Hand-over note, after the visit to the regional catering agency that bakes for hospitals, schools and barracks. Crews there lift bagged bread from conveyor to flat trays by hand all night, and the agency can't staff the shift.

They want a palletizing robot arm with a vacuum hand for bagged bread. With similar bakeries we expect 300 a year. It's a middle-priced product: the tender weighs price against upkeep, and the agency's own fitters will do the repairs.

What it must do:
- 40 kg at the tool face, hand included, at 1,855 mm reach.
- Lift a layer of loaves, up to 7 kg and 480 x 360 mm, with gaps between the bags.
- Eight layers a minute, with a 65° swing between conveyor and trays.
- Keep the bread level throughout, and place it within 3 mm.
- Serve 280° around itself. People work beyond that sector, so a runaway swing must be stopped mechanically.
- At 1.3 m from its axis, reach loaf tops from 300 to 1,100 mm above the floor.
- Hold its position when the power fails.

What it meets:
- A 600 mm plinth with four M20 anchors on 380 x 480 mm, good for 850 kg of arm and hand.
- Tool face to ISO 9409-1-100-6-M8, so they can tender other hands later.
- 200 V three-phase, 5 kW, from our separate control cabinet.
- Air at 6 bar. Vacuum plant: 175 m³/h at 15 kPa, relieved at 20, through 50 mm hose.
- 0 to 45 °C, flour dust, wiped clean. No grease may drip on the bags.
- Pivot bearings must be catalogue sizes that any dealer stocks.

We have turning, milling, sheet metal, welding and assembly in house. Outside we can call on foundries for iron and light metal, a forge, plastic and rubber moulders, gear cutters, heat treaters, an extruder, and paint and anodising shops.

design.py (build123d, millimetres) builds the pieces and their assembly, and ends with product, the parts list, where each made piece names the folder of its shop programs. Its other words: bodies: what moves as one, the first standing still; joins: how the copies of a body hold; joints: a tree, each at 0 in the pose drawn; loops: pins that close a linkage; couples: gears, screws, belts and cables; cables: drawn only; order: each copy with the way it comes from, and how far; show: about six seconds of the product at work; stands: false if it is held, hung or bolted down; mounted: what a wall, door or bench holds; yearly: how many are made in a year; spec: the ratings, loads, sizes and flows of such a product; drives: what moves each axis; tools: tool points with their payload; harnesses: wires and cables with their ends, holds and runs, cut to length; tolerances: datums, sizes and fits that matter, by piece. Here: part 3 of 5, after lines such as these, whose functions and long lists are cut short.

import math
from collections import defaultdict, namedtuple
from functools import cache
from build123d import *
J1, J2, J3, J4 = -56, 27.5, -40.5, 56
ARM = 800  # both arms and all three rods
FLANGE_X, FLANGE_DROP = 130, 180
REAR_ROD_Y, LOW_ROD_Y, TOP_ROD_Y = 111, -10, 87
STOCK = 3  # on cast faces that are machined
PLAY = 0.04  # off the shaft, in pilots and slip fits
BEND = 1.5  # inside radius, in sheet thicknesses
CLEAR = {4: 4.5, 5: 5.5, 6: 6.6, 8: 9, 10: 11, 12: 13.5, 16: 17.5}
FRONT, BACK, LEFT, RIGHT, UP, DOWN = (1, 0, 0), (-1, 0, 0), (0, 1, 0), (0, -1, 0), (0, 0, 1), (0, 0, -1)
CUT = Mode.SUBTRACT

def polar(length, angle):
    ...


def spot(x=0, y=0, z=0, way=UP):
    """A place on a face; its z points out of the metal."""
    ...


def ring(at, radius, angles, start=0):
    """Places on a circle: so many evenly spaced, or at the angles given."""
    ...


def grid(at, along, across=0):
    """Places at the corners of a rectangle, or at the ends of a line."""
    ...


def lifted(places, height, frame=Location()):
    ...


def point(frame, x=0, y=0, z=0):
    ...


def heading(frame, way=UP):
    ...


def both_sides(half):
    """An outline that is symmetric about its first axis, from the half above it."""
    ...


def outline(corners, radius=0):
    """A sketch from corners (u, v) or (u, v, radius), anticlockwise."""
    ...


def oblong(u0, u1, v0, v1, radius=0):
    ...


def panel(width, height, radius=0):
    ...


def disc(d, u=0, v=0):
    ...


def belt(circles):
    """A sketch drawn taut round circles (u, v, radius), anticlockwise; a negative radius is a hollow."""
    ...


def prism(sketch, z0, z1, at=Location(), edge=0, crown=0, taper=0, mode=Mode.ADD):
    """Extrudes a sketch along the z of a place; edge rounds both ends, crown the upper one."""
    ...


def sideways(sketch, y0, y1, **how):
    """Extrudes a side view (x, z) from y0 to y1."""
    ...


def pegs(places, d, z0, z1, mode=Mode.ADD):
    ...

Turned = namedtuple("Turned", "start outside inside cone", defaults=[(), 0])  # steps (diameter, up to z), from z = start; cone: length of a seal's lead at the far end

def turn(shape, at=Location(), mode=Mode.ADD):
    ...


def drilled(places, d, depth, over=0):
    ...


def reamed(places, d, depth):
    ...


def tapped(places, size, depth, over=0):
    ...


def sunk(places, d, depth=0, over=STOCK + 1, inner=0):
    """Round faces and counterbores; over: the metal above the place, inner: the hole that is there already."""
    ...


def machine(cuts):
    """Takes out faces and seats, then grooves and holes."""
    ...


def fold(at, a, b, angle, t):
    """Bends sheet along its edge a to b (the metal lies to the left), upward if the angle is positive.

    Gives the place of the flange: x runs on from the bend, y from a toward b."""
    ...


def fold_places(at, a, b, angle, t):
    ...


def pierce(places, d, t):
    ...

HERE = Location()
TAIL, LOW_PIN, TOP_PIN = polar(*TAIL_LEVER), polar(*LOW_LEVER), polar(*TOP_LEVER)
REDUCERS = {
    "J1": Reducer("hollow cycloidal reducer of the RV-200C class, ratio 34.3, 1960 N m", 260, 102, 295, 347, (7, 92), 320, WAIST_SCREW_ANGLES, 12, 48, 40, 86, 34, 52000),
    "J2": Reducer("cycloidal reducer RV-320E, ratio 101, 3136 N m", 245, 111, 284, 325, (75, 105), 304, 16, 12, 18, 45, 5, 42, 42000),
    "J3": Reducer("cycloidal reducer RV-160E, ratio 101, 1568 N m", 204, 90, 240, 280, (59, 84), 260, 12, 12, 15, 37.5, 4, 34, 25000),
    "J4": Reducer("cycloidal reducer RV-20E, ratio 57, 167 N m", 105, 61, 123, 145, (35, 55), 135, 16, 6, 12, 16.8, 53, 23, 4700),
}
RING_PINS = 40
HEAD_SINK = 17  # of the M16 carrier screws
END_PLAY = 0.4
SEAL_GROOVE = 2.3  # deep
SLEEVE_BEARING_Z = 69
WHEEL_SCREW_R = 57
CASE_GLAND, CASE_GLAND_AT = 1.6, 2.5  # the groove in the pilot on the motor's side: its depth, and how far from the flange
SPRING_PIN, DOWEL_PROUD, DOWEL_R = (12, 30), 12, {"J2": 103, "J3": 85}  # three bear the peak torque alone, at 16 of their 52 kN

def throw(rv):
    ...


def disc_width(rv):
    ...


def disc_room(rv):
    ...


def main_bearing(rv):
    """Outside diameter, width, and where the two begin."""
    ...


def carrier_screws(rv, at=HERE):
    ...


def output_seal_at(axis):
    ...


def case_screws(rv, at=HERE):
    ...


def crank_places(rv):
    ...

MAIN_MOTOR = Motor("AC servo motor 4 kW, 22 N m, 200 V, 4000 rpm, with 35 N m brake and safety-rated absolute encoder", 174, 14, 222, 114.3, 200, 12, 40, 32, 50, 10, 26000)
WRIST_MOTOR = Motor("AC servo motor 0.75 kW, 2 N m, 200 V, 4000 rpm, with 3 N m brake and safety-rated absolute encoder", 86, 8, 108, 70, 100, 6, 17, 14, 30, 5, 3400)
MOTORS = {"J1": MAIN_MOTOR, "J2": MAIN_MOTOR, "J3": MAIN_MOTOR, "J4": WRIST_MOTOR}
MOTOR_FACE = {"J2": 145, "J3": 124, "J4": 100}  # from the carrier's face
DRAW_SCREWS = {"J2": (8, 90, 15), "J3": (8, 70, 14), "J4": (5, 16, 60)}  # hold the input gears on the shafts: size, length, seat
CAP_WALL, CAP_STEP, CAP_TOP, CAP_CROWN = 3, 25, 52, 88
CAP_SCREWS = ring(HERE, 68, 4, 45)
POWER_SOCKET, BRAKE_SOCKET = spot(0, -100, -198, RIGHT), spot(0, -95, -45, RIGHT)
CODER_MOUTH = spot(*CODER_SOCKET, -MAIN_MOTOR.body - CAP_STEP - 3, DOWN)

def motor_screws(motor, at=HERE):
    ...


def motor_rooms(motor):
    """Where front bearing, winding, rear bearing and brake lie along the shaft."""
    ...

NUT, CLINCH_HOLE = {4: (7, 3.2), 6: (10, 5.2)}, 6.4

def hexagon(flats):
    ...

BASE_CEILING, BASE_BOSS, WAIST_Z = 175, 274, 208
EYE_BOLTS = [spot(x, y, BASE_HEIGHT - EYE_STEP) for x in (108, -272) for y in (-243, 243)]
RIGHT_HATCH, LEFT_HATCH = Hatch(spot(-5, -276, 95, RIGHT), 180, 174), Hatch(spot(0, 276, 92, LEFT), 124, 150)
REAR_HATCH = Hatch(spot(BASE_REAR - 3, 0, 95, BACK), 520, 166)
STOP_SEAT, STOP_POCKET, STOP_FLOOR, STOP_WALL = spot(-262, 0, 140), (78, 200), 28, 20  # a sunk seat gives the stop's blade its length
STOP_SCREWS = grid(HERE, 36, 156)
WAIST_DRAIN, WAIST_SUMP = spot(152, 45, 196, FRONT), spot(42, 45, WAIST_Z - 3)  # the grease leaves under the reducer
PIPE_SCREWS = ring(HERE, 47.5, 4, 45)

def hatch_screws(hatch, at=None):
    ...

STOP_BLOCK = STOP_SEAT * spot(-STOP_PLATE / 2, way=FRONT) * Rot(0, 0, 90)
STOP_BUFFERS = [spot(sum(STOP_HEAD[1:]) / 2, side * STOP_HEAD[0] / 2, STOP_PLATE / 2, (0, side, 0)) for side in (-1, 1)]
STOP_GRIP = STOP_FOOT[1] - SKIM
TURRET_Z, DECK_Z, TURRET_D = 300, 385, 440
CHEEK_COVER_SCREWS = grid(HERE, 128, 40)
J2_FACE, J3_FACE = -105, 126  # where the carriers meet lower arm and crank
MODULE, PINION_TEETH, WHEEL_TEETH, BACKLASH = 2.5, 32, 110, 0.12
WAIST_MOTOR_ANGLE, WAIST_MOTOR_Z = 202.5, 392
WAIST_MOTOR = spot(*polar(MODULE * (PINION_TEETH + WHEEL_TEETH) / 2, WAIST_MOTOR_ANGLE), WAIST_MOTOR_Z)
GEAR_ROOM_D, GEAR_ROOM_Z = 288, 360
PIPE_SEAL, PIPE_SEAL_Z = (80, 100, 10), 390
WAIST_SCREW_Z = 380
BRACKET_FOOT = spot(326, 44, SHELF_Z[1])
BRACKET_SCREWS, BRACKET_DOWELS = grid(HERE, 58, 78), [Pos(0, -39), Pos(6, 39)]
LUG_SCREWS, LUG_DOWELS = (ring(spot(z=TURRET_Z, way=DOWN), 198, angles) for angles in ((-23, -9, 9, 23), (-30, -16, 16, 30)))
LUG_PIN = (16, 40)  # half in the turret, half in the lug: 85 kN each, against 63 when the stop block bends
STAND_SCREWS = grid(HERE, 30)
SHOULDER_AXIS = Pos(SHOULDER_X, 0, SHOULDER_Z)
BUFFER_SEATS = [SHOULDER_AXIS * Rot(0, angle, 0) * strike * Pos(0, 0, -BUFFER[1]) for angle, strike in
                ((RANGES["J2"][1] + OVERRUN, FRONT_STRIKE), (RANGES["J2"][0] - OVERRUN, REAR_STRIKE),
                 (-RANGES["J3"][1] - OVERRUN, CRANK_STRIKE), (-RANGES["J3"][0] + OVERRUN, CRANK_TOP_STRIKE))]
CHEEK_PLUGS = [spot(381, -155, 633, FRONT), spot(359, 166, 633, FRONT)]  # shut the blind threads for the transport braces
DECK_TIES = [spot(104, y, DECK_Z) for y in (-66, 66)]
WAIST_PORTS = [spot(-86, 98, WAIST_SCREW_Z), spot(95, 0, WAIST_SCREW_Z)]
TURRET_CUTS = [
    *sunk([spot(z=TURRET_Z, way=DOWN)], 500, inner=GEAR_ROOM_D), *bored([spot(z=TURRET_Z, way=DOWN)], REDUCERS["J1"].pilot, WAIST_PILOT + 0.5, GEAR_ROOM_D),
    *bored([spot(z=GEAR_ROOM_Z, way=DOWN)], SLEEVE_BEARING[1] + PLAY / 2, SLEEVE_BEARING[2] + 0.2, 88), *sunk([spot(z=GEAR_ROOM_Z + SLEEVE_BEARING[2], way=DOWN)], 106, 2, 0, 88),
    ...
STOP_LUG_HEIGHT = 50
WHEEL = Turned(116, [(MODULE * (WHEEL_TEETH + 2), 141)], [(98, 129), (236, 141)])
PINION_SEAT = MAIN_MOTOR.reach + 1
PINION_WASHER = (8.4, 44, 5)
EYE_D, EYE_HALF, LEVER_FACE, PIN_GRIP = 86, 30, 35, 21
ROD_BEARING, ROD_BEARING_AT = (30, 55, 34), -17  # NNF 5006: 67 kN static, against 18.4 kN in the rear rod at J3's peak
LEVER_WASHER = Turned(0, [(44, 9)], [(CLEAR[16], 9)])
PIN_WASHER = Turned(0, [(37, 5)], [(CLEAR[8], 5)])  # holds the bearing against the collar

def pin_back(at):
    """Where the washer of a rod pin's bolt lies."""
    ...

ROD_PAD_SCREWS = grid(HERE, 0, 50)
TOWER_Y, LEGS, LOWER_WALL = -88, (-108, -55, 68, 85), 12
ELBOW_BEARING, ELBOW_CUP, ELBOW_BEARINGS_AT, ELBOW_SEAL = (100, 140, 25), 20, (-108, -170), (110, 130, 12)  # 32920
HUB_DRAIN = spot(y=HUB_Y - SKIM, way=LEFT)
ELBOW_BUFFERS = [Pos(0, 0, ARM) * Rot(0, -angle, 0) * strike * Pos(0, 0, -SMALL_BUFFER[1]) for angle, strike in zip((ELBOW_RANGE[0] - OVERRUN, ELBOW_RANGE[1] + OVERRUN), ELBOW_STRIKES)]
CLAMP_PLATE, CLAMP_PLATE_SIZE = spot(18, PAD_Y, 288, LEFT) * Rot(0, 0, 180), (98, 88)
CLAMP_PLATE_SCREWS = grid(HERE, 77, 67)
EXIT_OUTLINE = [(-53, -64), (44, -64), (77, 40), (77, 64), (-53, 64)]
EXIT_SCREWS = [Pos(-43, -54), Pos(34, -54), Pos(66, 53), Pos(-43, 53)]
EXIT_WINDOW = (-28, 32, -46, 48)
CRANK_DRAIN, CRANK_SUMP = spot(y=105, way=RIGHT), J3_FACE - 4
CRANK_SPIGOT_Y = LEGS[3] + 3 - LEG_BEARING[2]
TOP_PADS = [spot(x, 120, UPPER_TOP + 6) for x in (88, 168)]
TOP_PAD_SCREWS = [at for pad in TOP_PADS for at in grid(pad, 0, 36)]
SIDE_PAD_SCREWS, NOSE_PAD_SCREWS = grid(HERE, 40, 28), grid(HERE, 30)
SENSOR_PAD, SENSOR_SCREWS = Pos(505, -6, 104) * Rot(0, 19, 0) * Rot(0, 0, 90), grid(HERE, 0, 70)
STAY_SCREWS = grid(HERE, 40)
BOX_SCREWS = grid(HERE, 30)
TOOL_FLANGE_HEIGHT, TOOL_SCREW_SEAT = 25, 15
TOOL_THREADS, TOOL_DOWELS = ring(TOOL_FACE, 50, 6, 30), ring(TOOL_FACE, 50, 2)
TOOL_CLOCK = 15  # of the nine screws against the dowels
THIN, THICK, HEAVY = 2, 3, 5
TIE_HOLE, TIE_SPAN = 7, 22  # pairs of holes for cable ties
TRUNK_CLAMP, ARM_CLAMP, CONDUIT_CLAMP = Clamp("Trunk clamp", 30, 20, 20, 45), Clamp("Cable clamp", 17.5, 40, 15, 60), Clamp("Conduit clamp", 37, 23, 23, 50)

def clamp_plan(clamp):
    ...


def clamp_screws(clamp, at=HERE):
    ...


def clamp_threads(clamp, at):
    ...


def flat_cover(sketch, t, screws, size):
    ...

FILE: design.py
def make_right_base_cover():
    return flat_cover(panel(*RIGHT_HATCH[1:], 6), THIN, hatch_screws(RIGHT_HATCH, HERE), 6)


def make_left_base_cover():
    return flat_cover(panel(*LEFT_HATCH[1:], 6), THIN, hatch_screws(LEFT_HATCH, HERE), 6)


# connector plate: x to the left, y down
PANEL_SOCKETS, PANEL_SOCKET, PANEL_SOCKET_SCREWS = [Pos(-70, 14), Pos(70, 14)], (35, 84), grid(HERE, 32, 103)  # size 16B housings
PANEL_IO, PANEL_AIR, BATTERY_BOX, EARTH_STUD = Pos(135, 10), Pos(185, 10), Pos(-170, 0), Pos(-10, -20)
ROUND_SOCKET_SCREWS, BATTERY_SCREWS = ring(HERE, 20, 4, 45), grid(HERE, 0, 104)
BASE_BRACKET, BASE_BRACKET_SCREWS = spot(0, 28, 0, DOWN), grid(HERE, 30)
CONNECTOR_PLATE_CUTS = [*tapped(lifted([s * at for s in PANEL_SOCKETS for at in PANEL_SOCKET_SCREWS] + [PANEL_IO * at for at in ROUND_SOCKET_SCREWS], HEAVY), 4, 7),
                        *tapped(lifted(BATTERY_SCREWS, HEAVY, BATTERY_BOX) + lifted(BASE_BRACKET_SCREWS, 0, BASE_BRACKET), 5, 7), *tapped(lifted([EARTH_STUD], HEAVY), 6, 7)]
TOOTHED_WASHER, RING_TERMINAL = (6.4, 11, 1.4), 1


def make_connector_plate():
    with BuildPart() as plate:
        prism(panel(*REAR_HATCH[1:], 6), 0, HEAVY)
        pierce(hatch_screws(REAR_HATCH, HERE), CLEAR[6], HEAVY)
        for at in PANEL_SOCKETS:
            prism(panel(*PANEL_SOCKET, 3), 0, HEAVY, at, mode=CUT)
        pierce([PANEL_IO], 24, HEAVY)
        pierce([PANEL_AIR, BATTERY_BOX], 14.5, HEAVY)
        machine(CONNECTOR_PLATE_CUTS)
    return plate.part


@cache
def make_panel_socket():
    with BuildPart() as socket:
        prism(panel(45, 114, 4), 0, 4)
        prism(panel(42, 92, 5), 4, 29, crown=1.5)
        prism(panel(34, 83, 3), 14, 29, mode=CUT)
        prism(panel(PANEL_SOCKET[0] - 1, PANEL_SOCKET[1] - 1, 3), -10, 0)
        pierce(PANEL_SOCKET_SCREWS, CLEAR[4], 4)
    return socket.part


@cache
def make_round_socket():
    with BuildPart() as socket:
        prism(panel(36, 36, 3), 0, 3)
        turn(Turned(-12, [(23, 20)], [(0, 18), (19, 20)]))
        pierce(ROUND_SOCKET_SCREWS, CLEAR[4], 3)
    return socket.part


@cache
def make_air_bulkhead():
    with BuildPart() as fitting:
        turn(Turned(-14, [(14, 1), (13, 16)], [(6, 16)]))
        prism(hexagon(19) - disc(6), 0, 6)
    return fitting.part


@cache
def make_bulkhead_nut():
    with BuildPart() as nut:
        prism(hexagon(19) - disc(14), 0, 4)
    return nut.part


def make_battery_box():
    with BuildPart() as box:
        prism(panel(90, 118, 6), 0, 4)
        prism(panel(84, 84, 8), 4, 72, crown=4)
        pegs([Pos(0, 0, 72)], 16, 0, 3)
        prism(disc(12), -14, 0)
        pierce(BATTERY_SCREWS, CLEAR[5], 4)
    return box.part


BASE_BRACKET_FOLD = ((-12, -15), (12, -15), 90, HEAVY)
BASE_CLAMP = fold_places(HERE, *BASE_BRACKET_FOLD)[1] * Pos(165, 12, HEAVY) * Rot(0, 0, -90)
BASE_BRACKET_CUTS = clamp_threads(TRUNK_CLAMP, BASE_CLAMP)


def make_base_cable_bracket():
    with BuildPart() as bracket:
        prism(outline([(-12, -15), (12, -15), (12, -10), (24, -10, 3), (24, 10, 3), (-24, 10, 3), (-24, -10, 3), (-12, -10)]), 0, HEAVY)
        prism(oblong(0, 160, 0, 24), 0, HEAVY, fold(HERE, *BASE_BRACKET_FOLD))
        prism(clamp_plan(TRUNK_CLAMP), -HEAVY, 0, BASE_CLAMP)
        machine(BASE_BRACKET_CUTS)
        pierce(BASE_BRACKET_SCREWS, CLEAR[5], HEAVY)
    return bracket.part


# The horn, which anchors the trunk, is 33 x 5 at its narrowest and bears 250 N at the tie in any direction
STAND_FOLDS = [((-102.5, 136), (-102.5, 112)), ((-144, 201.5), (-180, 201.5))]  # the clamp's flange and the horn's
STAND_OUTLINE = [(-50, -14, 4), (28, -14, 4), (28, 14, 10), (-26, 160, 6), (-60, 160, 20), (-144, 196, 3), *STAND_FOLDS[1], (-180, 174, 8),
                 (-116, 142, 10), (-94, 142, 2.5), (-94, 136, 2.5), *STAND_FOLDS[0], (-92, 112, 3), (-92, 70, 10)]
STAND_TIE, HORN_TIE = Pos(-33, 60), fold_places(HERE, *STAND_FOLDS[1], -90, HEAVY)[1] * Pos(50.5, 18)
STAND_CLAMP = fold_places(HERE, *STAND_FOLDS[0], -90, HEAVY)[1] * Pos(50.5, 12) * Rot(180, 0, 0)
STAND_CUTS = clamp_threads(TRUNK_CLAMP, STAND_CLAMP)


def make_cable_stand():
    with BuildPart() as stand:
        prism(outline(STAND_OUTLINE), 0, HEAVY)
        for a, b in STAND_FOLDS:
            prism(outline([(0, 0), (74, 0, 4), (74, math.dist(a, b), 4), (0, math.dist(a, b))]), 0, HEAVY, fold(HERE, a, b, -90, HEAVY))
        prism(clamp_plan(TRUNK_CLAMP), -HEAVY, 0, STAND_CLAMP)
        machine(STAND_CUTS)
        pierce(STAND_SCREWS, CLEAR[8], HEAVY)
        pierce([Pos(-40 - 13 * k, 147) for k in range(4)] + grid(STAND_TIE, 0, TIE_SPAN) + grid(STAND_TIE, 0, 3 * TIE_SPAN) + grid(HORN_TIE, TIE_SPAN), TIE_HOLE, HEAVY)
    return stand.part


@cache
def make_cheek_cover():
    with BuildPart() as cover:
        prism(outline([(-73, -29, 6), (-12, -29), (-12, -52), (12, -52), (12, -29), (73, -29, 6), (73, 29, 6), (-73, 29, 6)]), 0, THIN)
        bar = fold(HERE, (-12, -52), (12, -52), 90, THIN)
        prism(outline([(0, 0), (12, 0), (12, -32, 3), (34, -32, 3), (34, 56, 3), (12, 56, 3), (12, 24), (0, 24)]), 0, THIN, bar)
        pierce([hole for at in grid(bar * Pos(23, 12), 0, 52) for hole in grid(at, 0, TIE_SPAN)], TIE_HOLE, THIN)
        pierce(CHEEK_COVER_SCREWS, CLEAR[6], THIN)
    return cover.part


CLAMP_PLATE_CUTS = clamp_threads(ARM_CLAMP, spot(way=DOWN))


def make_clamp_plate():
    with BuildPart() as plate:
        prism(panel(*CLAMP_PLATE_SIZE, 8), 0, HEAVY)
        pierce(CLAMP_PLATE_SCREWS, CLEAR[6], HEAVY)
        machine(CLAMP_PLATE_CUTS)
    return plate.part


def make_tie_mount():
    with BuildPart() as mount:
        prism(panel(24, 16, 2), 0, 10)
        prism(panel(26, 10), 3, 7.5, mode=CUT)
        prism(panel(12, 18), 3, 10, mode=CUT)
        pierce([HERE], CLEAR[5], 3)
    return mount.part


EXIT_FOLD = ((52, 74), (22, 74), 62, THICK)
EXIT_CLAMP = fold_places(HERE, *EXIT_FOLD)[1] * Pos(95, -35, THICK) * Rot(0, 0, -124)
EXIT_CUTS = clamp_threads(CONDUIT_CLAMP, EXIT_CLAMP)


def make_exit_plate():
    a, b = EXIT_FOLD[:2]
    top = EXIT_OUTLINE[-1][1]
    with BuildPart() as plate:
        prism(outline([*EXIT_OUTLINE[:4], (a[0], top, 0), (*a, 0), (*b, 0), (b[0], top, 0), EXIT_OUTLINE[4]], 8), 0, THICK)
        tongue = fold(HERE, *EXIT_FOLD)
        prism(outline([(0, 0), (20, 0, 10), (96, -52, 4), (110, -30, 4), (24, 30, 10), (0, 30)]), 0, THICK, tongue)
        pierce([tongue * Pos(32, 8) * Pos(*polar(18 * k, -34)) for k in range(3)], TIE_HOLE, THICK)
        prism(clamp_plan(CONDUIT_CLAMP), -THICK, 0, EXIT_CLAMP)
        machine(EXIT_CUTS)
        prism(oblong(*EXIT_WINDOW, 14), 0, THICK, mode=CUT)
        pierce(EXIT_SCREWS, CLEAR[6], THICK)
    return plate.part


ELBOW_BRACKET_FOLD = ((-26, -58), (0, -58), 90, THICK)
ELBOW_CLAMP = fold_places(HERE, *ELBOW_BRACKET_FOLD)[1] * Pos(57, 71, THICK) * Rot(0, 0, 147)
ELBOW_BRACKET_CUTS = clamp_threads(CONDUIT_CLAMP, ELBOW_CLAMP)


def make_elbow_cable_bracket():
    with BuildPart() as bracket:
        prism(outline([(-26, -58), (0, -58), (0, -40, 5), (30, -24, 5), (30, 24, 6), (-30, 24, 6), (-30, -24, 5), (-26, -40, 5)]), 0, THICK)
        prism(outline([(0, 0), (14, 0), (14, -120, 4), (38, -120, 4), (38, 20, 30), (72, 72, 4), (52, 86, 4), (14, 26), (0, 26)]), 0, THICK, fold(HERE, *ELBOW_BRACKET_FOLD))
        prism(clamp_plan(CONDUIT_CLAMP), -THICK, 0, ELBOW_CLAMP)
        machine(ELBOW_BRACKET_CUTS)
        pierce(SIDE_PAD_SCREWS, CLEAR[6], THICK)
    return bracket.part


NOSE_BRACKET_FOLD = ((-12, -27), (12, -21), 90, THICK)  # the tongue dips toward the wrist, and leads the harness round the pivot
NOSE_TONGUE_WIDTH = math.dist(*NOSE_BRACKET_FOLD[:2])
NOSE_TIE = fold_places(HERE, *NOSE_BRACKET_FOLD)[1] * Pos(35.5, NOSE_TONGUE_WIDTH / 2)


def make_nose_cable_bracket():
    with BuildPart() as bracket:
        prism(outline([*NOSE_BRACKET_FOLD[:2], (12, -13), (26, -13, 5), (26, 13, 5), (-26, 13, 5), (-26, -13, 5), (-12, -13)]), 0, THICK)
        prism(outline([(0, 0), (58, 0, 4), (58, NOSE_TONGUE_WIDTH, 4), (0, NOSE_TONGUE_WIDTH)]), 0, THICK, fold(HERE, *NOSE_BRACKET_FOLD))
        pierce(grid(NOSE_TIE, TIE_SPAN), TIE_HOLE, THICK)
        pierce(NOSE_PAD_SCREWS, CLEAR[6], THICK)
    return bracket.part


# wrist box: x to the left, y up, from its seat
BOX_X, BOX_Y, BOX_DEPTH = (-60, 32), (-24, 178), 50
# The back is an angle: its left flange runs down to the seat and takes the push of plug and hose
BOX_FOOT, BOX_FLANGE, BOX_FRAME, BOX_WINDOW_Y = -14, 32, 9, (75, 153)
BOX_TOP_SCREWS, BOX_SIDE_SCREW = [spot(x, BOX_Y[1] - THIN, 26, LEFT) for x in (-36, 8)], spot(BOX_X[1] - THIN, 130, 30, FRONT)
BOX_COVER_SCREWS = [*BOX_TOP_SCREWS, BOX_SIDE_SCREW]
BOX_BACK_CUTS = [*drilled(BOX_COVER_SCREWS, CLINCH_HOLE, THICK + 1), *drilled([at * spot(way=DOWN) for at in BOX_SCREWS], CLEAR[6], THICK + 1)]
BOX_FRONT = Pos(0, 0, BOX_DEPTH - THIN)
BOX_SPARE_IO, BOX_AIR, BOX_IO, BOX_SPARE_AIR = grid(Pos(-14, 116, BOX_DEPTH), 40, 48)


def make_wrist_box_back():
    inset = THIN + (1 + BEND) * THICK
    x0, x1, top = BOX_X[0] + 3, BOX_X[1] - inset, BOX_Y[1] - inset
    with BuildPart() as back:
        prism(outline([(-27, BOX_FOOT, 3), (x1, BOX_FOOT), (x1, top - 3), (x1 - 3, top - 3, 1.5), (x1 - 3, top), (x0, top), (x0, 27, 3), (-27, 27, 3)]), 0, THICK)
        for a, b in (((x1, BOX_FOOT), (x1, top - 3)), ((x1 - 3, top), (x0, top))):
            prism(outline([(0, 0), (BOX_FLANGE, 0, 3), (BOX_FLANGE, math.dist(a, b), 3), (0, math.dist(a, b))]), 0, THICK, fold(HERE, a, b, 90, THICK))
        prism(oblong(x0 + BOX_FRAME, x1 - BOX_FRAME, *BOX_WINDOW_Y, 10), 0, THICK, mode=CUT)
        machine(BOX_BACK_CUTS)
    return back.part


def make_wrist_box_cover():
    bend = (1 + BEND) * THIN
    x0, x1, y0, y1, side = BOX_X[0] + bend, BOX_X[1] - bend, BOX_Y[0], BOX_Y[1] - bend, BOX_DEPTH - bend - 1
    with BuildPart() as cover:
        prism(outline([(x0 + 4, y0, 3), (x1, y0), (x1, y1 - 3), (x1 - 3, y1 - 3, 1), (x1 - 3, y1), (x0 + 3, y1), (x0 + 3, y1 - 3, 1), (x0, y1 - 3), (x0, 27), (x0 + 4, 27, 1)]), 0, THIN, BOX_FRONT)
        for a, b in (((x1, y0), (x1, y1 - 3)), ((x1 - 3, y1), (x0 + 3, y1)), ((x0, y1 - 3), (x0, 27))):
            prism(oblong(0, side, 0, math.dist(a, b)), 0, THIN, fold(BOX_FRONT, a, b, -90, THIN))
        pierce(BOX_COVER_SCREWS, CLEAR[5], THIN)
        pierce(lifted([BOX_AIR, BOX_SPARE_AIR], -THIN), 14.5, THIN)
        for socket in lifted([BOX_IO, BOX_SPARE_IO], -THIN):
            pierce([socket], 24, THIN)
            pierce(lifted(ROUND_SOCKET_SCREWS, 0, socket), CLEAR[4], THIN)
    return cover.part


def make_blanking_plate():
    return flat_cover(panel(38, 38, 3), THIN, ROUND_SOCKET_SCREWS, 4)


def make_air_plug():
    with BuildPart() as plug:
        turn(Turned(-12, [(6, 0), (12, 5)]))
    return plug.part


# ================================================================ vacuum line
TUBE_D, TUBE_WALL, HOSE_D, HOSE_BORE = 60, 1.5, 58, 50
ROD_TUBE, ARM_TUBE, FENCE_TUBE = 870, 500, 285
ELBOW_R, ELBOW_NECK, BEND_D, BEND_BORE, HOSE_TAIL = 50, 10, 64, 56, 78
TAIL_PIPE = Turned(0, [(72, 14), (BEND_D, 34), (HOSE_BORE, 66), (HOSE_BORE + 1.5, 72), (HOSE_BORE, HOSE_TAIL)], [(BEND_BORE, 30), (46, HOSE_TAIL)])
HOSE_CUFF, HOSE_BAND = Turned(-42, [(HOSE_D + 2, 14)], [(HOSE_BORE - 0.4, 14)]), (-32, -20)  # from the tail's end
U_BOLT_LEGS, U_BOLT_STEP = grid(HERE, TUBE_D + 6), 148
ROD_BRACKET_FOLD, ARM_BRACKET_FOLD = ((62.5, -78), (62.5, 147), -90, HEAVY), ((-40, 87), (190, 87), 90, HEAVY)
ROD_SADDLE, ARM_SADDLE = Pos(47, 112), Pos(55.5, 116)  # on the flanges; y along the tube


def u_bolt_holes(saddle):
    return [at * leg for at in grid(saddle, 0, U_BOLT_STEP) for leg in U_BOLT_LEGS]


def make_rod_tube_bracket():
    a, b = ROD_BRACKET_FOLD[:2]
    with BuildPart() as bracket:
        prism(outline([(-16, a[1], 4), a, b, (40, b[1], 4), (-16, 45, 4)]), 0, HEAVY)
        flange = fold(HERE, *ROD_BRACKET_FOLD)
        prism(outline([(0, 0), (94, 0, 4), (94, b[1] - a[1], 4), (0, b[1] - a[1])]), 0, HEAVY, flange)
        pierce(ROD_PAD_SCREWS + grid(Pos(44, -17), 0, 80), CLEAR[8], HEAVY)
        pierce(u_bolt_holes(flange * ROD_SADDLE), CLEAR[6], HEAVY)
    return bracket.part


def make_arm_tube_bracket():
    a, b = ARM_BRACKET_FOLD[:2]
    with BuildPart() as bracket:
        prism(outline([a, b, (b[0], 162, 4), (a[0], 162, 4)]), 0, HEAVY)
        flange = fold(HERE, *ARM_BRACKET_FOLD)
        prism(outline([(0, 0), (111, 0, 4), (111, b[0] - a[0], 4), (0, b[0] - a[0])]), 0, HEAVY, flange)
        pierce(lifted(TOP_PAD_SCREWS, -TOP_PADS[0].position.Z), CLEAR[8], HEAVY)
        pierce(u_bolt_holes(flange * ARM_SADDLE), CLEAR[6], HEAVY)
    return bracket.part


def make_fence_plate():
    return flat_cover(panel(140, 200, 5), HEAVY, u_bolt_holes(HERE) + grid(HERE, 116, 120), 6)


def tube(length):
    with BuildPart() as pipe:
        prism(disc(TUBE_D) - disc(TUBE_D - 2 * TUBE_WALL), 0, length)
    return pipe.part


def make_rod_tube():
    return tube(ROD_TUBE)


def make_arm_tube():
    return tube(ARM_TUBE)


def make_fence_tube():
    return tube(FENCE_TUBE)


def after_bend(angle):
    """Where an elbow's hose tail begins; it bends from z toward x."""
    return Pos(ELBOW_R, 0, ELBOW_NECK) * Rot(0, angle, 0) * Pos(-ELBOW_R, 0, 0)


def bent_tail(angle, at=HERE):
    revolve(at * Pos(0, 0, ELBOW_NECK) * (disc(BEND_D) - disc(BEND_BORE)), Axis((ELBOW_R, 0, ELBOW_NECK), LEFT).located(at), angle)
    turn(TAIL_PIPE, at * after_bend(angle))


@cache
def make_hose_elbow(angle):
    with BuildPart() as elbow:
        turn(Turned(-22, [(74, -10), (68, ELBOW_NECK)], [(TUBE_D + 0.2, 0), (BEND_BORE, ELBOW_NECK)]))
        bent_tail(angle)
    return elbow.part


def make_hose_cuff():
    with BuildPart() as cuff:
        turn(HOSE_CUFF)
    return cuff.part


def make_hose_clamp():
    d = HOSE_CUFF.outside[0][0] - 0.6
    with BuildPart() as clamp:
        prism(disc(d + 2) - disc(d), *HOSE_BAND)
        worm = spot(d / 2 + 5.3, 0, sum(HOSE_BAND) / 2, LEFT)
        prism(panel(10, 11, 3), -10, 10, worm)
        prism(hexagon(7), 10, 17, worm)
    return clamp.part


@cache
def make_u_bolt():
    with BuildPart() as bolt:
        revolve(Pos(0, 0, TUBE_D / 2) * U_BOLT_LEGS[0] * disc(6), Axis((0, 0, TUBE_D / 2), LEFT), 180)
        pegs(U_BOLT_LEGS, 6, -13, TUBE_D / 2)
    return bolt.part

# ================================================================ hand: z up from the tool face, x along the long flaps
# The union carries only the vacuum. Cable and air line lie on the basket's floor as a flat coil, which winds on and off the rotor's drum as J4 turns,
# from 3.35 turns to 1.85; stator and vacuum duct pass over it, so that nothing stands in its room
UNION_END, UNION_SCREW_SEAT, UNION_LUG, UNION_ROOM = -175, -106, (-17, -7), (-63, -27)
COIL_ROOM, COIL_TURNS, DRUM_D, DRUM_FLANGE = (-100, -72), 2.45, 132, (200, 4)
DUCT_ANGLE, DUCT_REACH = 83, 240
PORT_BEND, PORT_CLOCK = 60, 120  # the tail leans outward and back, into the bow of the wrist hose
UNION_PORT = Pos(*polar(DUCT_REACH, DUCT_ANGLE), UNION_ROOM[1]) * Rot(0, 0, PORT_CLOCK)
UNION_OUTLETS = [Rot(0, 0, a) * spot(92, 0, -167, FRONT) for a in (0, 180, -16, 164, 16)]
STAY_DROP, STAY_OFFSET, STAY_REACH = 102, 18.5, 128  # from the wrist housing down and out to the basket's top ring
COLUMN_SCREWS, NECK_SCREWS = ring(HERE, 75, 6, 30), ring(HERE, 52, 4, 45)
HAND_DECK = (-298, -290)
VACUUM_SWITCH, VACUUM_SWITCH_LENGTH = Rot(0, 0, 75) * spot(44, 0, -245, FRONT), 36
HAND_COLUMN = Turned(HAND_DECK[1], [(124, -274), (88, UNION_END - 12), (170, UNION_END)], [(66, UNION_END)])
HAND_COLUMN_CUTS = [*drilled(lifted(COLUMN_SCREWS, UNION_END), CLEAR[8], 13), *tapped(lifted(NECK_SCREWS, 0, spot(z=HAND_DECK[1], way=DOWN)), 8, 19)]
HAND_COLUMN_JIG = tapped([VACUUM_SWITCH], 10, 15)
BASKET_R, BASKET_WIRE, BASKET_RINGS, STRAP_ANGLES = 286, 6, (-25, -48, -71, -94), (45, 135, 225, 315)
STRAP_ROOT, STRAP_WIDTH, FLOOR_T, BAR_SCREWS = 107, 36, 1, grid(Pos(116, 0), 0, 18)
FLOOR_BORE = DRUM_FLANGE[0] + 8
BAR_CUTS = tapped(lifted(BAR_SCREWS, HEAVY), 6, 7)
COIL_START, COIL_R = 15, 250  # of the outer tie
FLOOR_TIE = Rot(0, 0, COIL_START) * Pos(COIL_R, 0) * Rot(0, 0, -20)
DRUM = Rot(0, 0, COIL_START - 360 * COIL_TURNS - J4)
DRUM_TIE, UNION_FEED = DRUM * Pos(80, 0, COIL_ROOM[0]), DRUM * Rot(0, 0, -135) * spot(DRUM_D / 2 + 10, 0, -132, LEFT)
Flap = namedtuple("Flap", "hinge ear half length step angle rows")  # hinge: from the middle; rows of holes: (down the flap, first, count)
LONG_FLAP = Flap(240, 248.5, 266, 310, 53, 30, ((62, -150, 5), (130, -110, 4)))
SHORT_FLAP = Flap(290, 198.5, 214, 304, 168, 36, ((60, -126, 4), (132, -84, 3)))
FLAPS = [(LONG_FLAP, 90), (LONG_FLAP, 270), (SHORT_FLAP, 0), (SHORT_FLAP, 180)]
FLAP_T, FLAP_HOLE, FLAP_PITCH, FLAP_DROP, HINGE_Z = 3, 46, 82, 20, -263
FLAP_BUSH, FLAP_GAP = 10, 1.5  # the bush's seat; from ear to post
FLAP_OPEN, FLAP_LEVER = 30, (45, 150)
POST, POST_HEIGHT, POST_HINGE = 50, 40, 40
CYLINDER_PIVOT, CYLINDER_TAIL, CYLINDER_EYE, STROKE = (-205, polar(FLAP_LEVER[0], FLAP_LEVER[1] - FLAP_OPEN)[1]), 16, 12, 45
CYLINDER_SHUT = polar(FLAP_LEVER[0], FLAP_LEVER[1] - FLAP_OPEN)[0] - CYLINDER_PIVOT[0]
POST_SCREWS, PILLAR_SCREWS = [Pos(11, 11), Pos(39, 39)], grid(HERE, 18)
PILLAR = (32, 16, 78)
POSTS = [Pos(sx * (SHORT_FLAP.hinge - POST_HINGE), sy * (LONG_FLAP.hinge - POST_HINGE), HAND_DECK[1]) * Rot(0, 0, 90 * k) for k, (sx, sy) in enumerate(((1, 1), (-1, 1), (-1, -1), (1, -1)))]
POST_CUTS = [*tapped([at * spot(way=DOWN) for at in POST_SCREWS], 6, 14),
             *tapped([spot(0, POST_HINGE, HINGE_Z - HAND_DECK[1], BACK), spot(POST_HINGE, 0, HINGE_Z - HAND_DECK[1], RIGHT)], 6, 14)]
PILLAR_CUTS = [*tapped([at * spot(way=DOWN) for at in PILLAR_SCREWS], 6, 14), *tapped([spot(0, -PILLAR[1] / 2, HINGE_Z + CYLINDER_PIVOT[1] - HAND_DECK[1], RIGHT)], 6, 18)]
VALVES, VALVE, VALVE_SCREWS = [Rot(0, 0, a) * Pos(180, -55, HAND_DECK[1]) for a in (0, 180)], (70, 84, 62), grid(HERE, 0, 98)
HAND_SENSORS = Pos(146, 112, HAND_DECK[1])
HOOD_RIM, HOOD_TOP, HOOD_SIZE, HOOD_WALL, HOOD_SLOPE = -470, -385, (512, 384), 5, 11
HOOD_SCREW_SEAT, SUCTION_Z, SUCTION_SCREWS = -394, HOOD_RIM - 3, grid(HERE, 400, 270) + grid(HERE, 152, 152)
# Each cell of the pad draws through its own orifice, so open cells can't spoil the vacuum: 8.5 kPa with all open, 15 with half, 20 with none.
# Half of them then hold 820 N, 2.2 times the 371 N that 8 kg need at full speed and reach with a friction of 0.5. A leak at any cell lowers the hood's vacuum,
# so the switch, set to 15 kPa, lets the robot start only with that grip. The flaps only keep the loaves from swaying
SUCTION_CELLS, CELL, ORIFICE, PAD_T, GASKET_T = GridLocations(60, 60, 8, 6).local_locations, 48, 5, 25, 4
HOOD_CUTS = [*sunk([spot(z=HAND_DECK[0])], 134, inner=66), *drilled(lifted(NECK_SCREWS, HAND_DECK[0]), CLEAR[8], 98),
             *sunk(lifted(NECK_SCREWS, 0, spot(z=HOOD_SCREW_SEAT, way=DOWN)), 17), *sunk(lifted(SUCTION_SCREWS, 0, spot(z=SUCTION_Z, way=DOWN)), 24),
             *tapped(lifted(SUCTION_SCREWS, 0, spot(z=SUCTION_Z, way=DOWN)), 5, 13)]


def hinge_place(flap, side):
    """On a flap's hinge line, x outward."""
    return Rot(0, 0, side) * Pos(flap.hinge, 0, HINGE_Z)


def cylinder_pivot(flap, side):
    return hinge_place(flap, side) * Pos(CYLINDER_PIVOT[0], FLAP_T - flap.ear + CYLINDER_EYE / 2, CYLINDER_PIVOT[1])


PILLARS = [cylinder_pivot(*f) * Pos(0, (CYLINDER_TAIL + PILLAR[1]) / 2, HAND_DECK[1] - HINGE_Z - CYLINDER_PIVOT[1]) for f in FLAPS]
DECK_CUTS = tapped([v * at for v in VALVES for at in VALVE_SCREWS] + [HAND_SENSORS * at for at in SENSOR_SCREWS], 5, 10) + \
    drilled([p * at for p in POSTS for at in POST_SCREWS] + [p * at for p in PILLARS for at in PILLAR_SCREWS], CLEAR[6], 11) + drilled(lifted(NECK_SCREWS, HAND_DECK[1]), CLEAR[8], 11)
UNION_ROTOR_THREADS = tapped(lifted(COLUMN_SCREWS, 0, spot(z=UNION_END, way=DOWN)), 8, 15)


def make_union_rotor():
    with BuildPart() as rotor:
        turn(Turned(UNION_END, [(170, -160), (124, COIL_ROOM[0] - DRUM_FLANGE[1]), (DRUM_FLANGE[0], COIL_ROOM[0]), (DRUM_D, COIL_ROOM[1] - 0.2), (124, 0), (63 - PLAY, 5)],
                    [(66, UNION_ROOM[1]), (0, 5)]))
        prism((disc(182) - disc(DRUM_D + 2)) & oblong(-20, 100, -100, -16), -DRUM_FLANGE[1], 0, DRUM * Pos(0, 0, COIL_ROOM[0]), mode=CUT)  # the lines dive through here
        pegs(grid(DRUM_TIE, 20), 6, -DRUM_FLANGE[1], 0, CUT)
        prism(oblong(-18, 9, -14, 14, 4), -20, 0, UNION_FEED)
        pegs(UNION_OUTLETS, 13, -12, 0)
        pegs([Rot(0, 0, 60 * k) * spot(z=sum(UNION_ROOM) / 2, way=FRONT) for k in range(6)], 30, 25, 70, CUT)
        pegs(TOOL_THREADS, CLEAR[8], 0, -UNION_SCREW_SEAT, CUT)
        pegs(TOOL_THREADS, 14.5, -UNION_SCREW_SEAT, -UNION_END, CUT)
        pegs(TOOL_DOWELS[:1], 8.05, 0, 10, CUT)
        machine(UNION_ROTOR_THREADS)
    return rotor.part


def make_union_stator():
    with BuildPart() as stator:
        turn(Turned(COIL_ROOM[1], [(208, UNION_LUG[0]), (248, UNION_LUG[1])], [(124.1, UNION_LUG[1])]))
        prism(belt([(105, 0, 39), (DUCT_REACH, 0, 39)]), COIL_ROOM[1] + 3, UNION_ROOM[1] + 6, Rot(0, 0, DUCT_ANGLE), edge=8)
        prism(disc(BEND_D), 0, ELBOW_NECK, UNION_PORT)
        bent_tail(PORT_BEND, UNION_PORT)
        prism(disc(180) + belt([(0, 0, 31), (DUCT_REACH, 0, 31)]), *UNION_ROOM, Rot(0, 0, DUCT_ANGLE), mode=CUT)
        prism(disc(BEND_BORE), -1, ELBOW_NECK, UNION_PORT, mode=CUT)
        pegs([Rot(0, 0, a) * at for a in STRAP_ANGLES for at in BAR_SCREWS], CLEAR[6], *UNION_LUG, CUT)
    return stator.part


STAY_LEG = spot(0, -STAY_OFFSET, 0, RIGHT)  # on the seat; y runs down the leg


def make_union_stay():
    top, bottom = (1 + BEND) * THICK, STAY_DROP - (1 + BEND) * THICK
    with BuildPart() as stay:
        prism(outline([(-30, top), (30, top), (30, 50, 10), (15, 80, 10), (15, bottom), (-15, bottom), (-15, 80, 10), (-30, 50, 10)]), 0, THICK)
        prism(outline([(0, 0), (24, 0, 4), (24, 60, 4), (0, 60)]), 0, THICK, fold(HERE, (-30, top), (30, top), -90, THICK))
        prism(outline([(0, 0), (STAY_REACH, 0, 4), (STAY_REACH, 30, 4), (0, 30)]), 0, THICK, fold(HERE, (15, bottom), (-15, bottom), 90, THICK))
        pierce(lifted(STAY_SCREWS, 0, STAY_LEG.inverse()), CLEAR[6], THICK)
    return stay.part


@cache
def make_basket_strap():
    end, half = BASKET_R + BASKET_WIRE / 2 - BEND * THICK, STRAP_WIDTH / 2
    rise = UNION_LUG[0] - HEAVY - COIL_ROOM[0] + FLOOR_T - BEND * THICK
    with BuildPart() as strap:
        prism(outline([(STRAP_ROOT, -half, 3), (end, -half), (end, half), (STRAP_ROOT, half, 3)]), 0, THICK)
        prism(outline([(0, 0), (rise, 0, 1), (rise, STRAP_WIDTH, 1), (0, STRAP_WIDTH)]), 0, THICK, fold(HERE, (end, -half), (end, half), 90, THICK))
    return strap.part


@cache
def make_basket_bar():
    with BuildPart() as bar:
        prism(oblong(STRAP_ROOT, BASKET_R + BASKET_WIRE + THICK, -STRAP_WIDTH / 2, STRAP_WIDTH / 2, 3), 0, HEAVY)
        machine(BAR_CUTS)
    return bar.part


def make_basket_floor():
    with BuildPart() as floor:
        prism(disc(2 * BASKET_R - BASKET_WIRE) - disc(FLOOR_BORE), 0, FLOOR_T)
        pierce(grid(FLOOR_TIE, TIE_SPAN), TIE_HOLE, FLOOR_T)
    return floor.part


@cache
def make_basket_ring():
    with BuildPart() as hoop:
        Torus(BASKET_R, BASKET_WIRE / 2)
    return hoop.part


def make_hand_column():
    with BuildPart() as column:
        turn(HAND_COLUMN)
        machine(HAND_COLUMN_CUTS + HAND_COLUMN_JIG)
    return column.part


def make_hand_deck():
    x, y, _ = POSTS[0].position
    quarter = [(x + 17, y, 4), (x + POST, y, 2), (x + POST, y + POST, 2), (x, y + POST, 2), (x, y + 17, 4)]
    with BuildPart() as deck:
        prism(outline(both_sides([*quarter, *((-u, v, r) for u, v, r in reversed(quarter))])), *HAND_DECK)
        prism(disc(66), *HAND_DECK, mode=CUT)
        for at in grid(HERE, 0, 226):
            prism(panel(230, 80, 20), *HAND_DECK, at, mode=CUT)
        machine(DECK_CUTS)
    return deck.part


@cache
def make_hinge_post():
    with BuildPart() as post:
        prism(oblong(0, POST, 0, POST), 0, POST_HEIGHT)
        machine(POST_CUTS)
    return post.part


@cache
def make_cylinder_pillar():
    with BuildPart() as pillar:
        prism(panel(*PILLAR[:2]), 0, PILLAR[2])
        machine(PILLAR_CUTS)
    return pillar.part


def flap_holes(flap):
    return [Pos(x, first + FLAP_PITCH * k) for x, first, count in flap.rows for k in range(count)]


def flap_cuts(flap):
    return reamed([spot(0, end * flap.ear, FLAP_DROP, (0, end, 0)) for end in (-1, 1)], FLAP_BUSH, FLAP_T + 1)


def make_flap_bush():
    with BuildPart() as bush:
        prism(disc(FLAP_BUSH + 0.06) - disc(8.06), -FLAP_T, 0)
        prism(disc(15) - disc(8.06), 0, 1)
    return bush.part


@cache
def flap_plate(flap):
    bend, (back, front) = (1 + BEND) * FLAP_T, (-15, 30)
    y, axis, (lever_x, lever_z) = flap.ear - bend, FLAP_DROP - bend, polar(*FLAP_LEVER)
    with BuildPart() as plate:
        prism(outline(both_sides([(flap.length, flap.half, 10), (flap.step, flap.half, 3), (flap.step, y - 4, 2), (front, y - 4, 1), (front, y), (back, y)])), 0, FLAP_T)
        prism(outline([(0, 0), (axis + 11, 0, 8), (axis + 11, front - back, 8), (0, front - back)]), 0, FLAP_T, fold(HERE, (front, y), (back, y), 90, FLAP_T))
        tip = (axis + lever_z, lever_x - back)
        prism(outline([(0, 0), (10, 0, 3), (tip[0] - 2, tip[1] - 14, 9), (tip[0] + 15, tip[1] - 1, 9), (axis + 8, front - back, 6), (0, front - back)]), 0, FLAP_T,
              fold(HERE, (back, -y), (front, -y), 90, FLAP_T))
        machine(flap_cuts(flap))
        pegs([spot(lever_x, 0, FLAP_DROP + lever_z, RIGHT)], 6.2, 0, flap.half, CUT)
        pierce(flap_holes(flap), FLAP_HOLE, FLAP_T)
    return plate.part


def make_long_flap():
    return flap_plate(LONG_FLAP)


def make_short_flap():
    return flap_plate(SHORT_FLAP)


CYLINDER_PORTS = [spot(x, 14, 22, LEFT) for x in (29, 118)]


@cache
def make_cylinder_barrel():
    """From the rear pivot, x along the rod."""
    with BuildPart() as barrel:
        sideways(belt([(0, 0, 10), (18, 0, 10)]), 0.1 - CYLINDER_TAIL / 2, CYLINDER_TAIL / 2 - 0.1)
        turn(Turned(19, [(27, 38), (22, 108), (27, 128), (20, 140)]), spot(way=FRONT))
        pegs(CYLINDER_PORTS, 10, -14, 0)
        pegs([Pos(at.position.X, 0) for at in CYLINDER_PORTS], 12, 10, 30)  # throttle elbows
        pegs([spot(way=FRONT)], 20, 45, 60 + STROKE, CUT)
        pegs([spot(way=FRONT)], 8.06, 60, 141, CUT)
        sideways(disc(8.06), -CYLINDER_TAIL / 2, CYLINDER_TAIL / 2, mode=CUT)
    return barrel.part


@cache
def make_cylinder_rod():
    with BuildPart() as piston:
        turn(Turned(45, [(19.94, 60), (8, CYLINDER_SHUT - 12)]), spot(way=FRONT))
        sideways(belt([(CYLINDER_SHUT - 20, 0, 6), (CYLINDER_SHUT, 0, 9)]) - disc(8.06, CYLINDER_SHUT), 0.1 - CYLINDER_EYE / 2, CYLINDER_EYE / 2 - 0.1)
    return piston.part


@cache
def make_shoulder_screw(length):
    """ISO 7379, 8 on M6; the shoulder stands on z = 0."""
    with BuildPart() as screw:
        prism(disc(6), -10, 0)
        prism(disc(7.98), 0, length)
        prism(disc(13), length, length + 5.5, crown=0.6)
        prism(hexagon(4), length + 2, length + 6, mode=CUT)
    return screw.part


@cache
def make_valve_block():
    with BuildPart() as valve:
        prism(panel(VALVE[0] - 10, 112, 4), 0, 6)
        prism(panel(*VALVE[:2], 3), 6, 30)
        for at in grid(HERE, 0, VALVE[1] / 2):
            prism(panel(VALVE[0], VALVE[1] / 2 - 2, 3), 30, VALVE[2], at, crown=2)
        pierce(VALVE_SCREWS, CLEAR[5], 6)
    return valve.part


def make_vacuum_switch():
    with BuildPart() as switch:
        turn(Turned(-10, [(10, 1), (16, VACUUM_SWITCH_LENGTH)], [(3, 0), (0, VACUUM_SWITCH_LENGTH)]))
        prism(hexagon(17), 0, 8)
    return switch.part


def make_sensor_box():
    with BuildPart() as box:
        prism(panel(40, 84, 4), 0, 6)
        prism(panel(56, 56, 4), 6, 42, crown=3)
        pierce(SENSOR_SCREWS, CLEAR[5], 6)
    return box.part


def hood_bosses(mode):
    """They stand out past the rim, and so set the squeeze of the gasket."""
    for at in SUCTION_SCREWS:
        prism(disc(22), 0, HOOD_TOP - SUCTION_Z + 2, at * spot(z=HOOD_TOP, way=DOWN), taper=2.5, mode=mode)


@cache
def hood_skin():
    with BuildPart() as skin:
        prism(panel(*HOOD_SIZE, 30), HOOD_RIM, HOOD_TOP, taper=HOOD_SLOPE, crown=9)
        prism(disc(84), HOOD_TOP, HAND_DECK[0] + STOCK, taper=1.5)
        for angle in (45, 135):
            prism(panel(134, 29, 13), HOOD_TOP, HAND_DECK[0] + STOCK, Rot(0, 0, angle), taper=1.5)  # screw lugs
        hood_bosses(Mode.ADD)
    return skin.part


@cache
def hood_room():
    with BuildPart() as room:
        prism(panel(*(s - 2 * HOOD_WALL for s in HOOD_SIZE), 25), HOOD_RIM, HOOD_TOP - HOOD_WALL, taper=HOOD_SLOPE, crown=5)
        prism(disc(126), HOOD_SCREW_SEAT - 2, HOOD_TOP, mode=CUT)
        hood_bosses(CUT)
        prism(disc(66), HOOD_RIM + 20, HAND_DECK[0] + 25)
    return room.part


def make_suction_hood():
    with BuildPart() as hood:
        add(hood_skin())
        add(hood_room(), mode=CUT)
        machine(HOOD_CUTS)
    return hood.part


def make_suction_plate():
    with BuildPart() as plate:
        prism(panel(*HOOD_SIZE, 30), 0, THICK)
        pierce(SUCTION_CELLS, ORIFICE, THICK)
        pierce(SUCTION_SCREWS, CLEAR[5], THICK)
    return plate.part


def make_hood_gasket():
    with BuildPart() as gasket:
        prism(panel(*(s + 2 for s in HOOD_SIZE), 31) - panel(*(s - 24 for s in HOOD_SIZE), 18), 0, GASKET_T)
    return gasket.part


def make_suction_pad():
    with BuildPart() as pad:
        prism(panel(*(s - 8 for s in HOOD_SIZE), 26) - [at * panel(CELL, CELL, 6) for at in SUCTION_CELLS], 0, PAD_T)
    return pad.part


TURRET = Rot(0, 0, 180)
BASE = TURRET * Rot(0, 0, -J1)
SHOULDER = TURRET * SHOULDER_AXIS
LOWER, CRANK = SHOULDER * Rot(0, J2, 0), SHOULDER * Rot(0, -J3, 0)
ELBOW = LOWER * Pos(0, 0, ARM) * Rot(0, -J2, 0)
UPPER = ELBOW * Rot(0, -J3, 0)
WRIST = UPPER * Pos(ARM, 0, 0) * Rot(0, J3, 0)
FLANGE = WRIST * Pos(FLANGE_X, 0, -FLANGE_DROP)
HAND = FLANGE * Rot(0, 0, J4)
REAR_ROD = CRANK * Pos(TAIL[0], REAR_ROD_Y, TAIL[1]) * Rot(0, J3 + J2, 0)
LOW_ROD = SHOULDER * Pos(LOW_PIN[0], LOW_ROD_Y, LOW_PIN[1]) * Rot(0, J2, 0)
TOP_ROD = ELBOW * Pos(TOP_PIN[0], TOP_ROD_Y, TOP_PIN[1]) * Rot(0, 90 - J3, 0)
ALONG_Y, TURNED_OVER = spot(way=LEFT), spot(way=DOWN)
CASES = {"J1": TURRET * Pos(0, 0, WAIST_Z), "J2": SHOULDER * spot(y=J2_FACE, way=RIGHT), "J3": SHOULDER * spot(y=J3_FACE, way=LEFT), "J4": FLANGE * Pos(0, 0, TOOL_FLANGE_HEIGHT)}
CARRIER_TURN = {"J1": -J1, "J2": -J2, "J3": -J3, "J4": J4 + TOOL_CLOCK}  # against the case
DRIVE_NAMES = {"J1": "Waist", "J2": "Shoulder", "J3": "Crank", "J4": "Wrist"}
CASE_BODY, CARRIER_BODY = {"J1": "turret", "J2": "turret", "J3": "turret", "J4": "wrist"}, {"J1": "base", "J2": "lower arm", "J3": "crank", "J4": "hand"}
MOTOR_PLACES = {"J1": TURRET * WAIST_MOTOR * TURNED_OVER * Rot(0, 0, -90), "J2": CASES["J2"] * Pos(0, 0, MOTOR_FACE["J2"]),
                "J3": CASES["J3"] * Pos(0, 0, MOTOR_FACE["J3"]) * Rot(0, 0, 180), "J4": CASES["J4"] * Pos(0, 0, MOTOR_FACE["J4"]) * Rot(0, 0, 90)}
MOTOR_PLACES.update({axis: MOTOR_PLACES[axis] * Rot(0, 180, 0) for axis in MOTOR_FACE})

# ================================================================ order of assembly: each copy's place, body, way in and joins
PLACES, BODIES, JOINS, SCREWS, BENCHES = defaultdict(list), defaultdict(list), [], {}, [[]]


def last(piece):
    return f"{piece}-{len(PLACES[piece])}"


def copy(piece, body, place, to=None, by="press"):
    if to:
        JOINS.append([f"{piece}-{len(PLACES[piece]) + 1}", to if to[-1].isdigit() else last(to), by])
    PLACES[piece].append(place)
    BODIES[body].append(last(piece))
    return last(piece)


def step(names, way=None, travel=150, **how):
    BENCHES[-1].append({"put": names, **(how or {"from": way, "travel": travel})})


def put(piece, body, place, way=UP, travel=150, to=None, by="press", path=None):
    """Fits one copy, which comes along a way (or a path) given in its own frame."""
    step([copy(piece, body, place, to, by)], heading(place, way), travel, **({"path": [heading(place, move) for move in path]} if path else {}))


def screw(body, frame, places, grip, size, length, standard="ISO4762", locked=False, room=20):
    piece = {"ISO4762": "Cap screw", "ISO7380": "Button screw", "ISO4017": "Hex bolt"}[standard] + f" M{size}x{length}" + ", thread lock" * (locked or size >= 6 and length <= 2.5 * size)
    SCREWS[piece] = standard, size, length
    step([copy(piece, body, at) for at in lifted(places, grip, frame)], heading(frame * places[0]), length + room)


def cover(piece, body, place, screws, t, size, length, standard="ISO4762"):
    put(piece, body, place)
    screw(body, place, screws, t, size, length, standard)


def on_bench():
    BENCHES.append([])


def from_bench(name, frame, *path):
    steps = BENCHES.pop()
    BENCHES[-1].append({"group": name, "steps": steps})
    step(["@" + name], path=[heading(frame, move) for move in path])


def bearing(piece, place, housing, shaft, seat, way=UP, journal=None):
    step([copy(piece + " outer ring", housing, place, seat), copy(piece + " inner ring", shaft, place, journal)], heading(place, way))


def fit_face_seal(axis):
    put(DRIVE_NAMES[axis] + " face O-ring", CARRIER_BODY[axis], CASES[axis] * Pos(0, 0, -SEAL_GROOVE / 2))


def fit_dowels(body, host, places):
    step([copy("Spring pin", body, at, host) for at in lifted(places, DOWEL_PROUD - SPRING_PIN[1])], heading(places[0]), 50)


def fit_reducer(axis):
    rv, name, turned = REDUCERS[axis], DRIVE_NAMES[axis] + " reducer ", CARRIER_TURN[axis]
    case, carrier, phase = CASES[axis], CASES[axis] * Rot(0, 0, turned), -RING_PINS * turned
    low, high = disc_room(rv)
    parts = [copy(name + "case", CASE_BODY[axis], case), copy(name + "carrier", CARRIER_BODY[axis], carrier)]
    parts += [copy(name + "main bearing", CASE_BODY[axis], case * Pos(0, 0, z)) for z in main_bearing(rv)[2]]
    parts += [copy(name + "crankshaft", f"{axis} crankshaft {k + 1}", carrier * at * Rot(0, 0, phase)) for k, at in enumerate(crank_places(rv))]
    parts += [copy(name + "disc", f"{axis} disc 1", carrier * Pos(*polar(throw(rv), phase + 90), low + END_PLAY + disc_width(rv) / 2)),
              copy(name + "disc", f"{axis} disc 2", carrier * Pos(*polar(throw(rv), phase - 90), high - END_PLAY - disc_width(rv) / 2) * TURNED_OVER)]
    if axis == "J1":
        parts += [copy(name + "input gear", "centre gear", case * Rot(0, 0, WAIST_MOTOR_ANGLE)), copy(name + "sleeve bearing", "base", carrier * Pos(0, 0, SLEEVE_BEARING_Z))]
    on_bench()
    step(parts, heading(case))
    put(name + "seal", CASE_BODY[axis], case * Pos(0, 0, output_seal_at(axis)), DOWN, to=name + "case")
    put(name + "O-ring", CASE_BODY[axis], case * Pos(0, 0, rv.flange[1] + CASE_GLAND_AT))
    from_bench(name.strip(), case, (0, 0, -200 if axis == "J4" else 300))


def fit_motor(axis):
    motor, place, body, rotor = MOTORS[axis], MOTOR_PLACES[axis], CASE_BODY[axis], f"{axis} rotor"
    name, rear = "Main motor " if motor is MAIN_MOTOR else "Wrist motor ", place * spot(z=-motor.body, way=DOWN)
    shaft = place * Rot(0, 0, 270 - WAIST_MOTOR_ANGLE + 180 / PINION_TEETH) if axis == "J1" else place
    on_bench()
    parts = [copy(name + part, body, place) for part in ("housing", "stator", "brake", "encoder")] + [copy(name + "rotor", rotor, shaft)]
    parts += [copy(name + "bearing", body, place * Pos(0, 0, z)) for z, _ in motor_rooms(motor)[::2]]
    step(parts + ([copy(name + "cap", body, rear)] if motor is WRIST_MOTOR else []), heading(place))
    put(name + "O-ring", body, place * Pos(0, 0, -0.8))
    if motor is MAIN_MOTOR:
        cover("Encoder cap", body, rear, CAP_SCREWS, CAP_STEP, 4, 10)
    if axis == "J1":
        put("Waist pinion", rotor, shaft)
        cover("Pinion washer", rotor, shaft * Pos(0, 0, PINION_SEAT), [HERE], PINION_WASHER[2], 8, 20)
    else:
        size, length, seat = DRAW_SCREWS[axis]
        put(DRIVE_NAMES[axis] + " reducer input gear", rotor, shaft * Pos(0, 0, MOTOR_FACE[axis]) * TURNED_OVER, DOWN, 80)
        screw(rotor, shaft, [HERE], MOTOR_FACE[axis] - seat, size, length, locked=True)
    from_bench(f"{axis} motor", place, (0, 0, -200))
    screw(body, place * TURNED_OVER, motor_screws(motor), motor.plate, motor.screw, 30 if motor is MAIN_MOTOR else 20)
    if motor is MAIN_MOTOR:
        put("Power plug", body, place * POWER_SOCKET, travel=40)
        put("Brake plug", body, place * BRAKE_SOCKET, travel=40)
        put("Encoder plug", body, place * CODER_MOUTH, travel=40)


def fit_rod(piece, body, frame, eyes, levers):
    """A rod with the bearings of both eyes."""
    put(piece, body, frame)
    for eye, lever in zip(lifted(eyes, 0, frame), levers):
        bearing("Rod bearing", eye * Pos(0, 0, ROD_BEARING_AT), body, lever, piece, DOWN)
        put("Rod circlip", body, eye * spot(z=ROD_BEARING_AT - 0.1, way=DOWN), travel=40, to=piece, by="snap")
        if piece == "Rear rod":
            put("Rod collar", lever, eye)


def fit_rod_pin(body, lever, seat):
    put("Rod pin", body, seat * spot(z=LEVER_FACE, way=DOWN), DOWN, to=lever)
    cover("Lever washer", body, pin_back(seat), [HERE], LEVER_WASHER.outside[0][1], 16, 30, "ISO4017")


def close_eye(piece, body, lever, eye):
    """Locks a levelling rod's bearing on its pin, and caps the eye."""
    seat = eye * spot(z=ROD_BEARING_AT, way=DOWN)
    put("Pin washer", lever, seat, travel=40)
    screw(lever, seat, [HERE], PIN_WASHER.outside[0][1], 8, 20, "ISO7380")
    put("Sealing cap", body, eye * spot(z=-EYE_HALF, way=DOWN), travel=40, to=piece)


def fit_clamp(clamp, body, place):
    """Gives the hold that it makes for the harness."""
    put(clamp.name, body, place, travel=40)
    grip = {"by": last(clamp.name), "at": point(place, z=clamp.foot), "along": heading(place, LEFT)}
    put(clamp.name + " cap" * (clamp.cap != clamp.foot), body, place * spot(z=clamp.foot + clamp.cap, way=DOWN), DOWN, 25)
    screw(body, place, clamp_screws(clamp), clamp.foot + clamp.cap, 5, clamp.screw, room=5)
    return grip


def fit_round_socket(body, socket, air, t, piece="I/O socket", flange=3):
    cover(piece, body, socket, ROUND_SOCKET_SCREWS, flange, 4, 10 if t == THIN else 8)
    if t == THIN:
        step([copy("Nut M4", body, at * TURNED_OVER) for at in lifted(ROUND_SOCKET_SCREWS, -t, socket)], heading(socket, DOWN), 20)
    put("Air bulkhead", body, air)
    put("Bulkhead nut", body, air * spot(z=-t, way=DOWN), travel=20)


# base and waist
put("Base", "base", BASE)
cover("Cable pipe", "base", BASE * Pos(0, 0, WAIST_Z), PIPE_SCREWS, -3.5, 5, 12, "ISO7380")  # its flange is bedded in liquid gasket
fit_face_seal("J1")
fit_reducer("J1")
screw("base", PLACES["Waist reducer carrier"][0], carrier_screws(REDUCERS["J1"]), REDUCERS["J1"].length - HEAD_SINK, 16, 110)
SLEEVE_PLACE = PLACES["Waist reducer input gear"][0]
cover("Centre wheel", "centre gear", SLEEVE_PLACE, ring(HERE, WHEEL_SCREW_R, 6), WHEEL.inside[0][1], 8, 25)
bearing("Sleeve bearing", Pos(0, 0, GEAR_ROOM_Z), "turret", "centre gear", None, journal="Waist reducer input gear")
put("Stop block", "base", BASE * STOP_BLOCK, FRONT)
screw("base", BASE * STOP_SEAT, STOP_SCREWS, STOP_GRIP, 16, 60, locked=True)
put("Drain plug", "base", BASE * WAIST_DRAIN, travel=30)
for seat in STOP_BUFFERS:
    put("Small buffer", "base", BASE * STOP_BLOCK * seat, travel=40)
for seat in EYE_BOLTS:
    put("Eye bolt", "base", BASE * seat * Rot(0, 0, -40), travel=60)

# turret
BRACKET = TURRET * BRACKET_FOOT
on_bench()
put("Turret", "turret", TURRET)
step([copy("Dowel", "turret", at, "Turret") for at in lifted(BRACKET_DOWELS, -10, BRACKET)], UP)
step([copy("Stop lug spring pin", "turret", at, "Turret") for at in lifted(LUG_DOWELS, -LUG_PIN[1] / 2, TURRET)], DOWN, 50)
put("Stop lug", "turret", TURRET * Pos(0, 0, TURRET_Z), DOWN)
screw("turret", TURRET, LUG_SCREWS, STOP_LUG_HEIGHT, 10, 70)
from_bench("turret", TURRET, (0, 0, 400))
screw("turret", TURRET, case_screws(REDUCERS["J1"]), WAIST_SCREW_Z, 12, 100)
put("Pipe seal", "turret", spot(z=PIPE_SEAL_Z, way=DOWN), DOWN, to="Turret")  # greased, over the pipe's lead, once the turret is centred
for seat in BUFFER_SEATS[:3]:
    put("Buffer", "turret", TURRET * seat, travel=40)
put("Grease nipple", "turret", TURRET * WAIST_PORTS[0], travel=30)
for seat in CHEEK_PLUGS + WAIST_PORTS[1:]:
    put("Drain plug", "turret", TURRET * seat, travel=30)
for seat in DECK_TIES:
    cover("Tie mount", "turret", TURRET * seat, [HERE], 3, 5, 12, "ISO7380")

# lower arm and crank, with the lower levelling rod threaded through
ELBOW_PIVOT = UPPER * ALONG_Y
on_bench()
put("Lower arm", "lower arm", LOWER)
bearing("Elbow bearing", ELBOW_PIVOT * spot(z=ELBOW_BEARINGS_AT[0] - ELBOW_BEARING[2]), "lower arm", "upper arm", "Lower arm", DOWN)
put("Elbow spacer", "lower arm", ELBOW_PIVOT, DOWN)
bearing("Elbow bearing", ELBOW_PIVOT * spot(z=ELBOW_BEARINGS_AT[1], way=DOWN), "lower arm", "upper arm", "Lower arm")
put("Elbow seal", "lower arm", ELBOW_PIVOT * spot(z=TOWER_Y, way=DOWN), DOWN, to="Lower arm")
put("Elbow shaft", "upper arm", ELBOW_PIVOT)
for seat in ELBOW_BUFFERS:
    put("Small buffer", "lower arm", LOWER * seat, travel=40)
put("Drain plug", "lower arm", LOWER * HUB_DRAIN, travel=30)
on_bench()
put("Crank", "crank", CRANK)
put("Drain plug", "crank", CRANK * CRANK_DRAIN, travel=60)
bearing("Leg bearing", LOWER * spot(y=CRANK_SPIGOT_Y, way=LEFT), "lower arm", "crank", None, DOWN, "Crank")
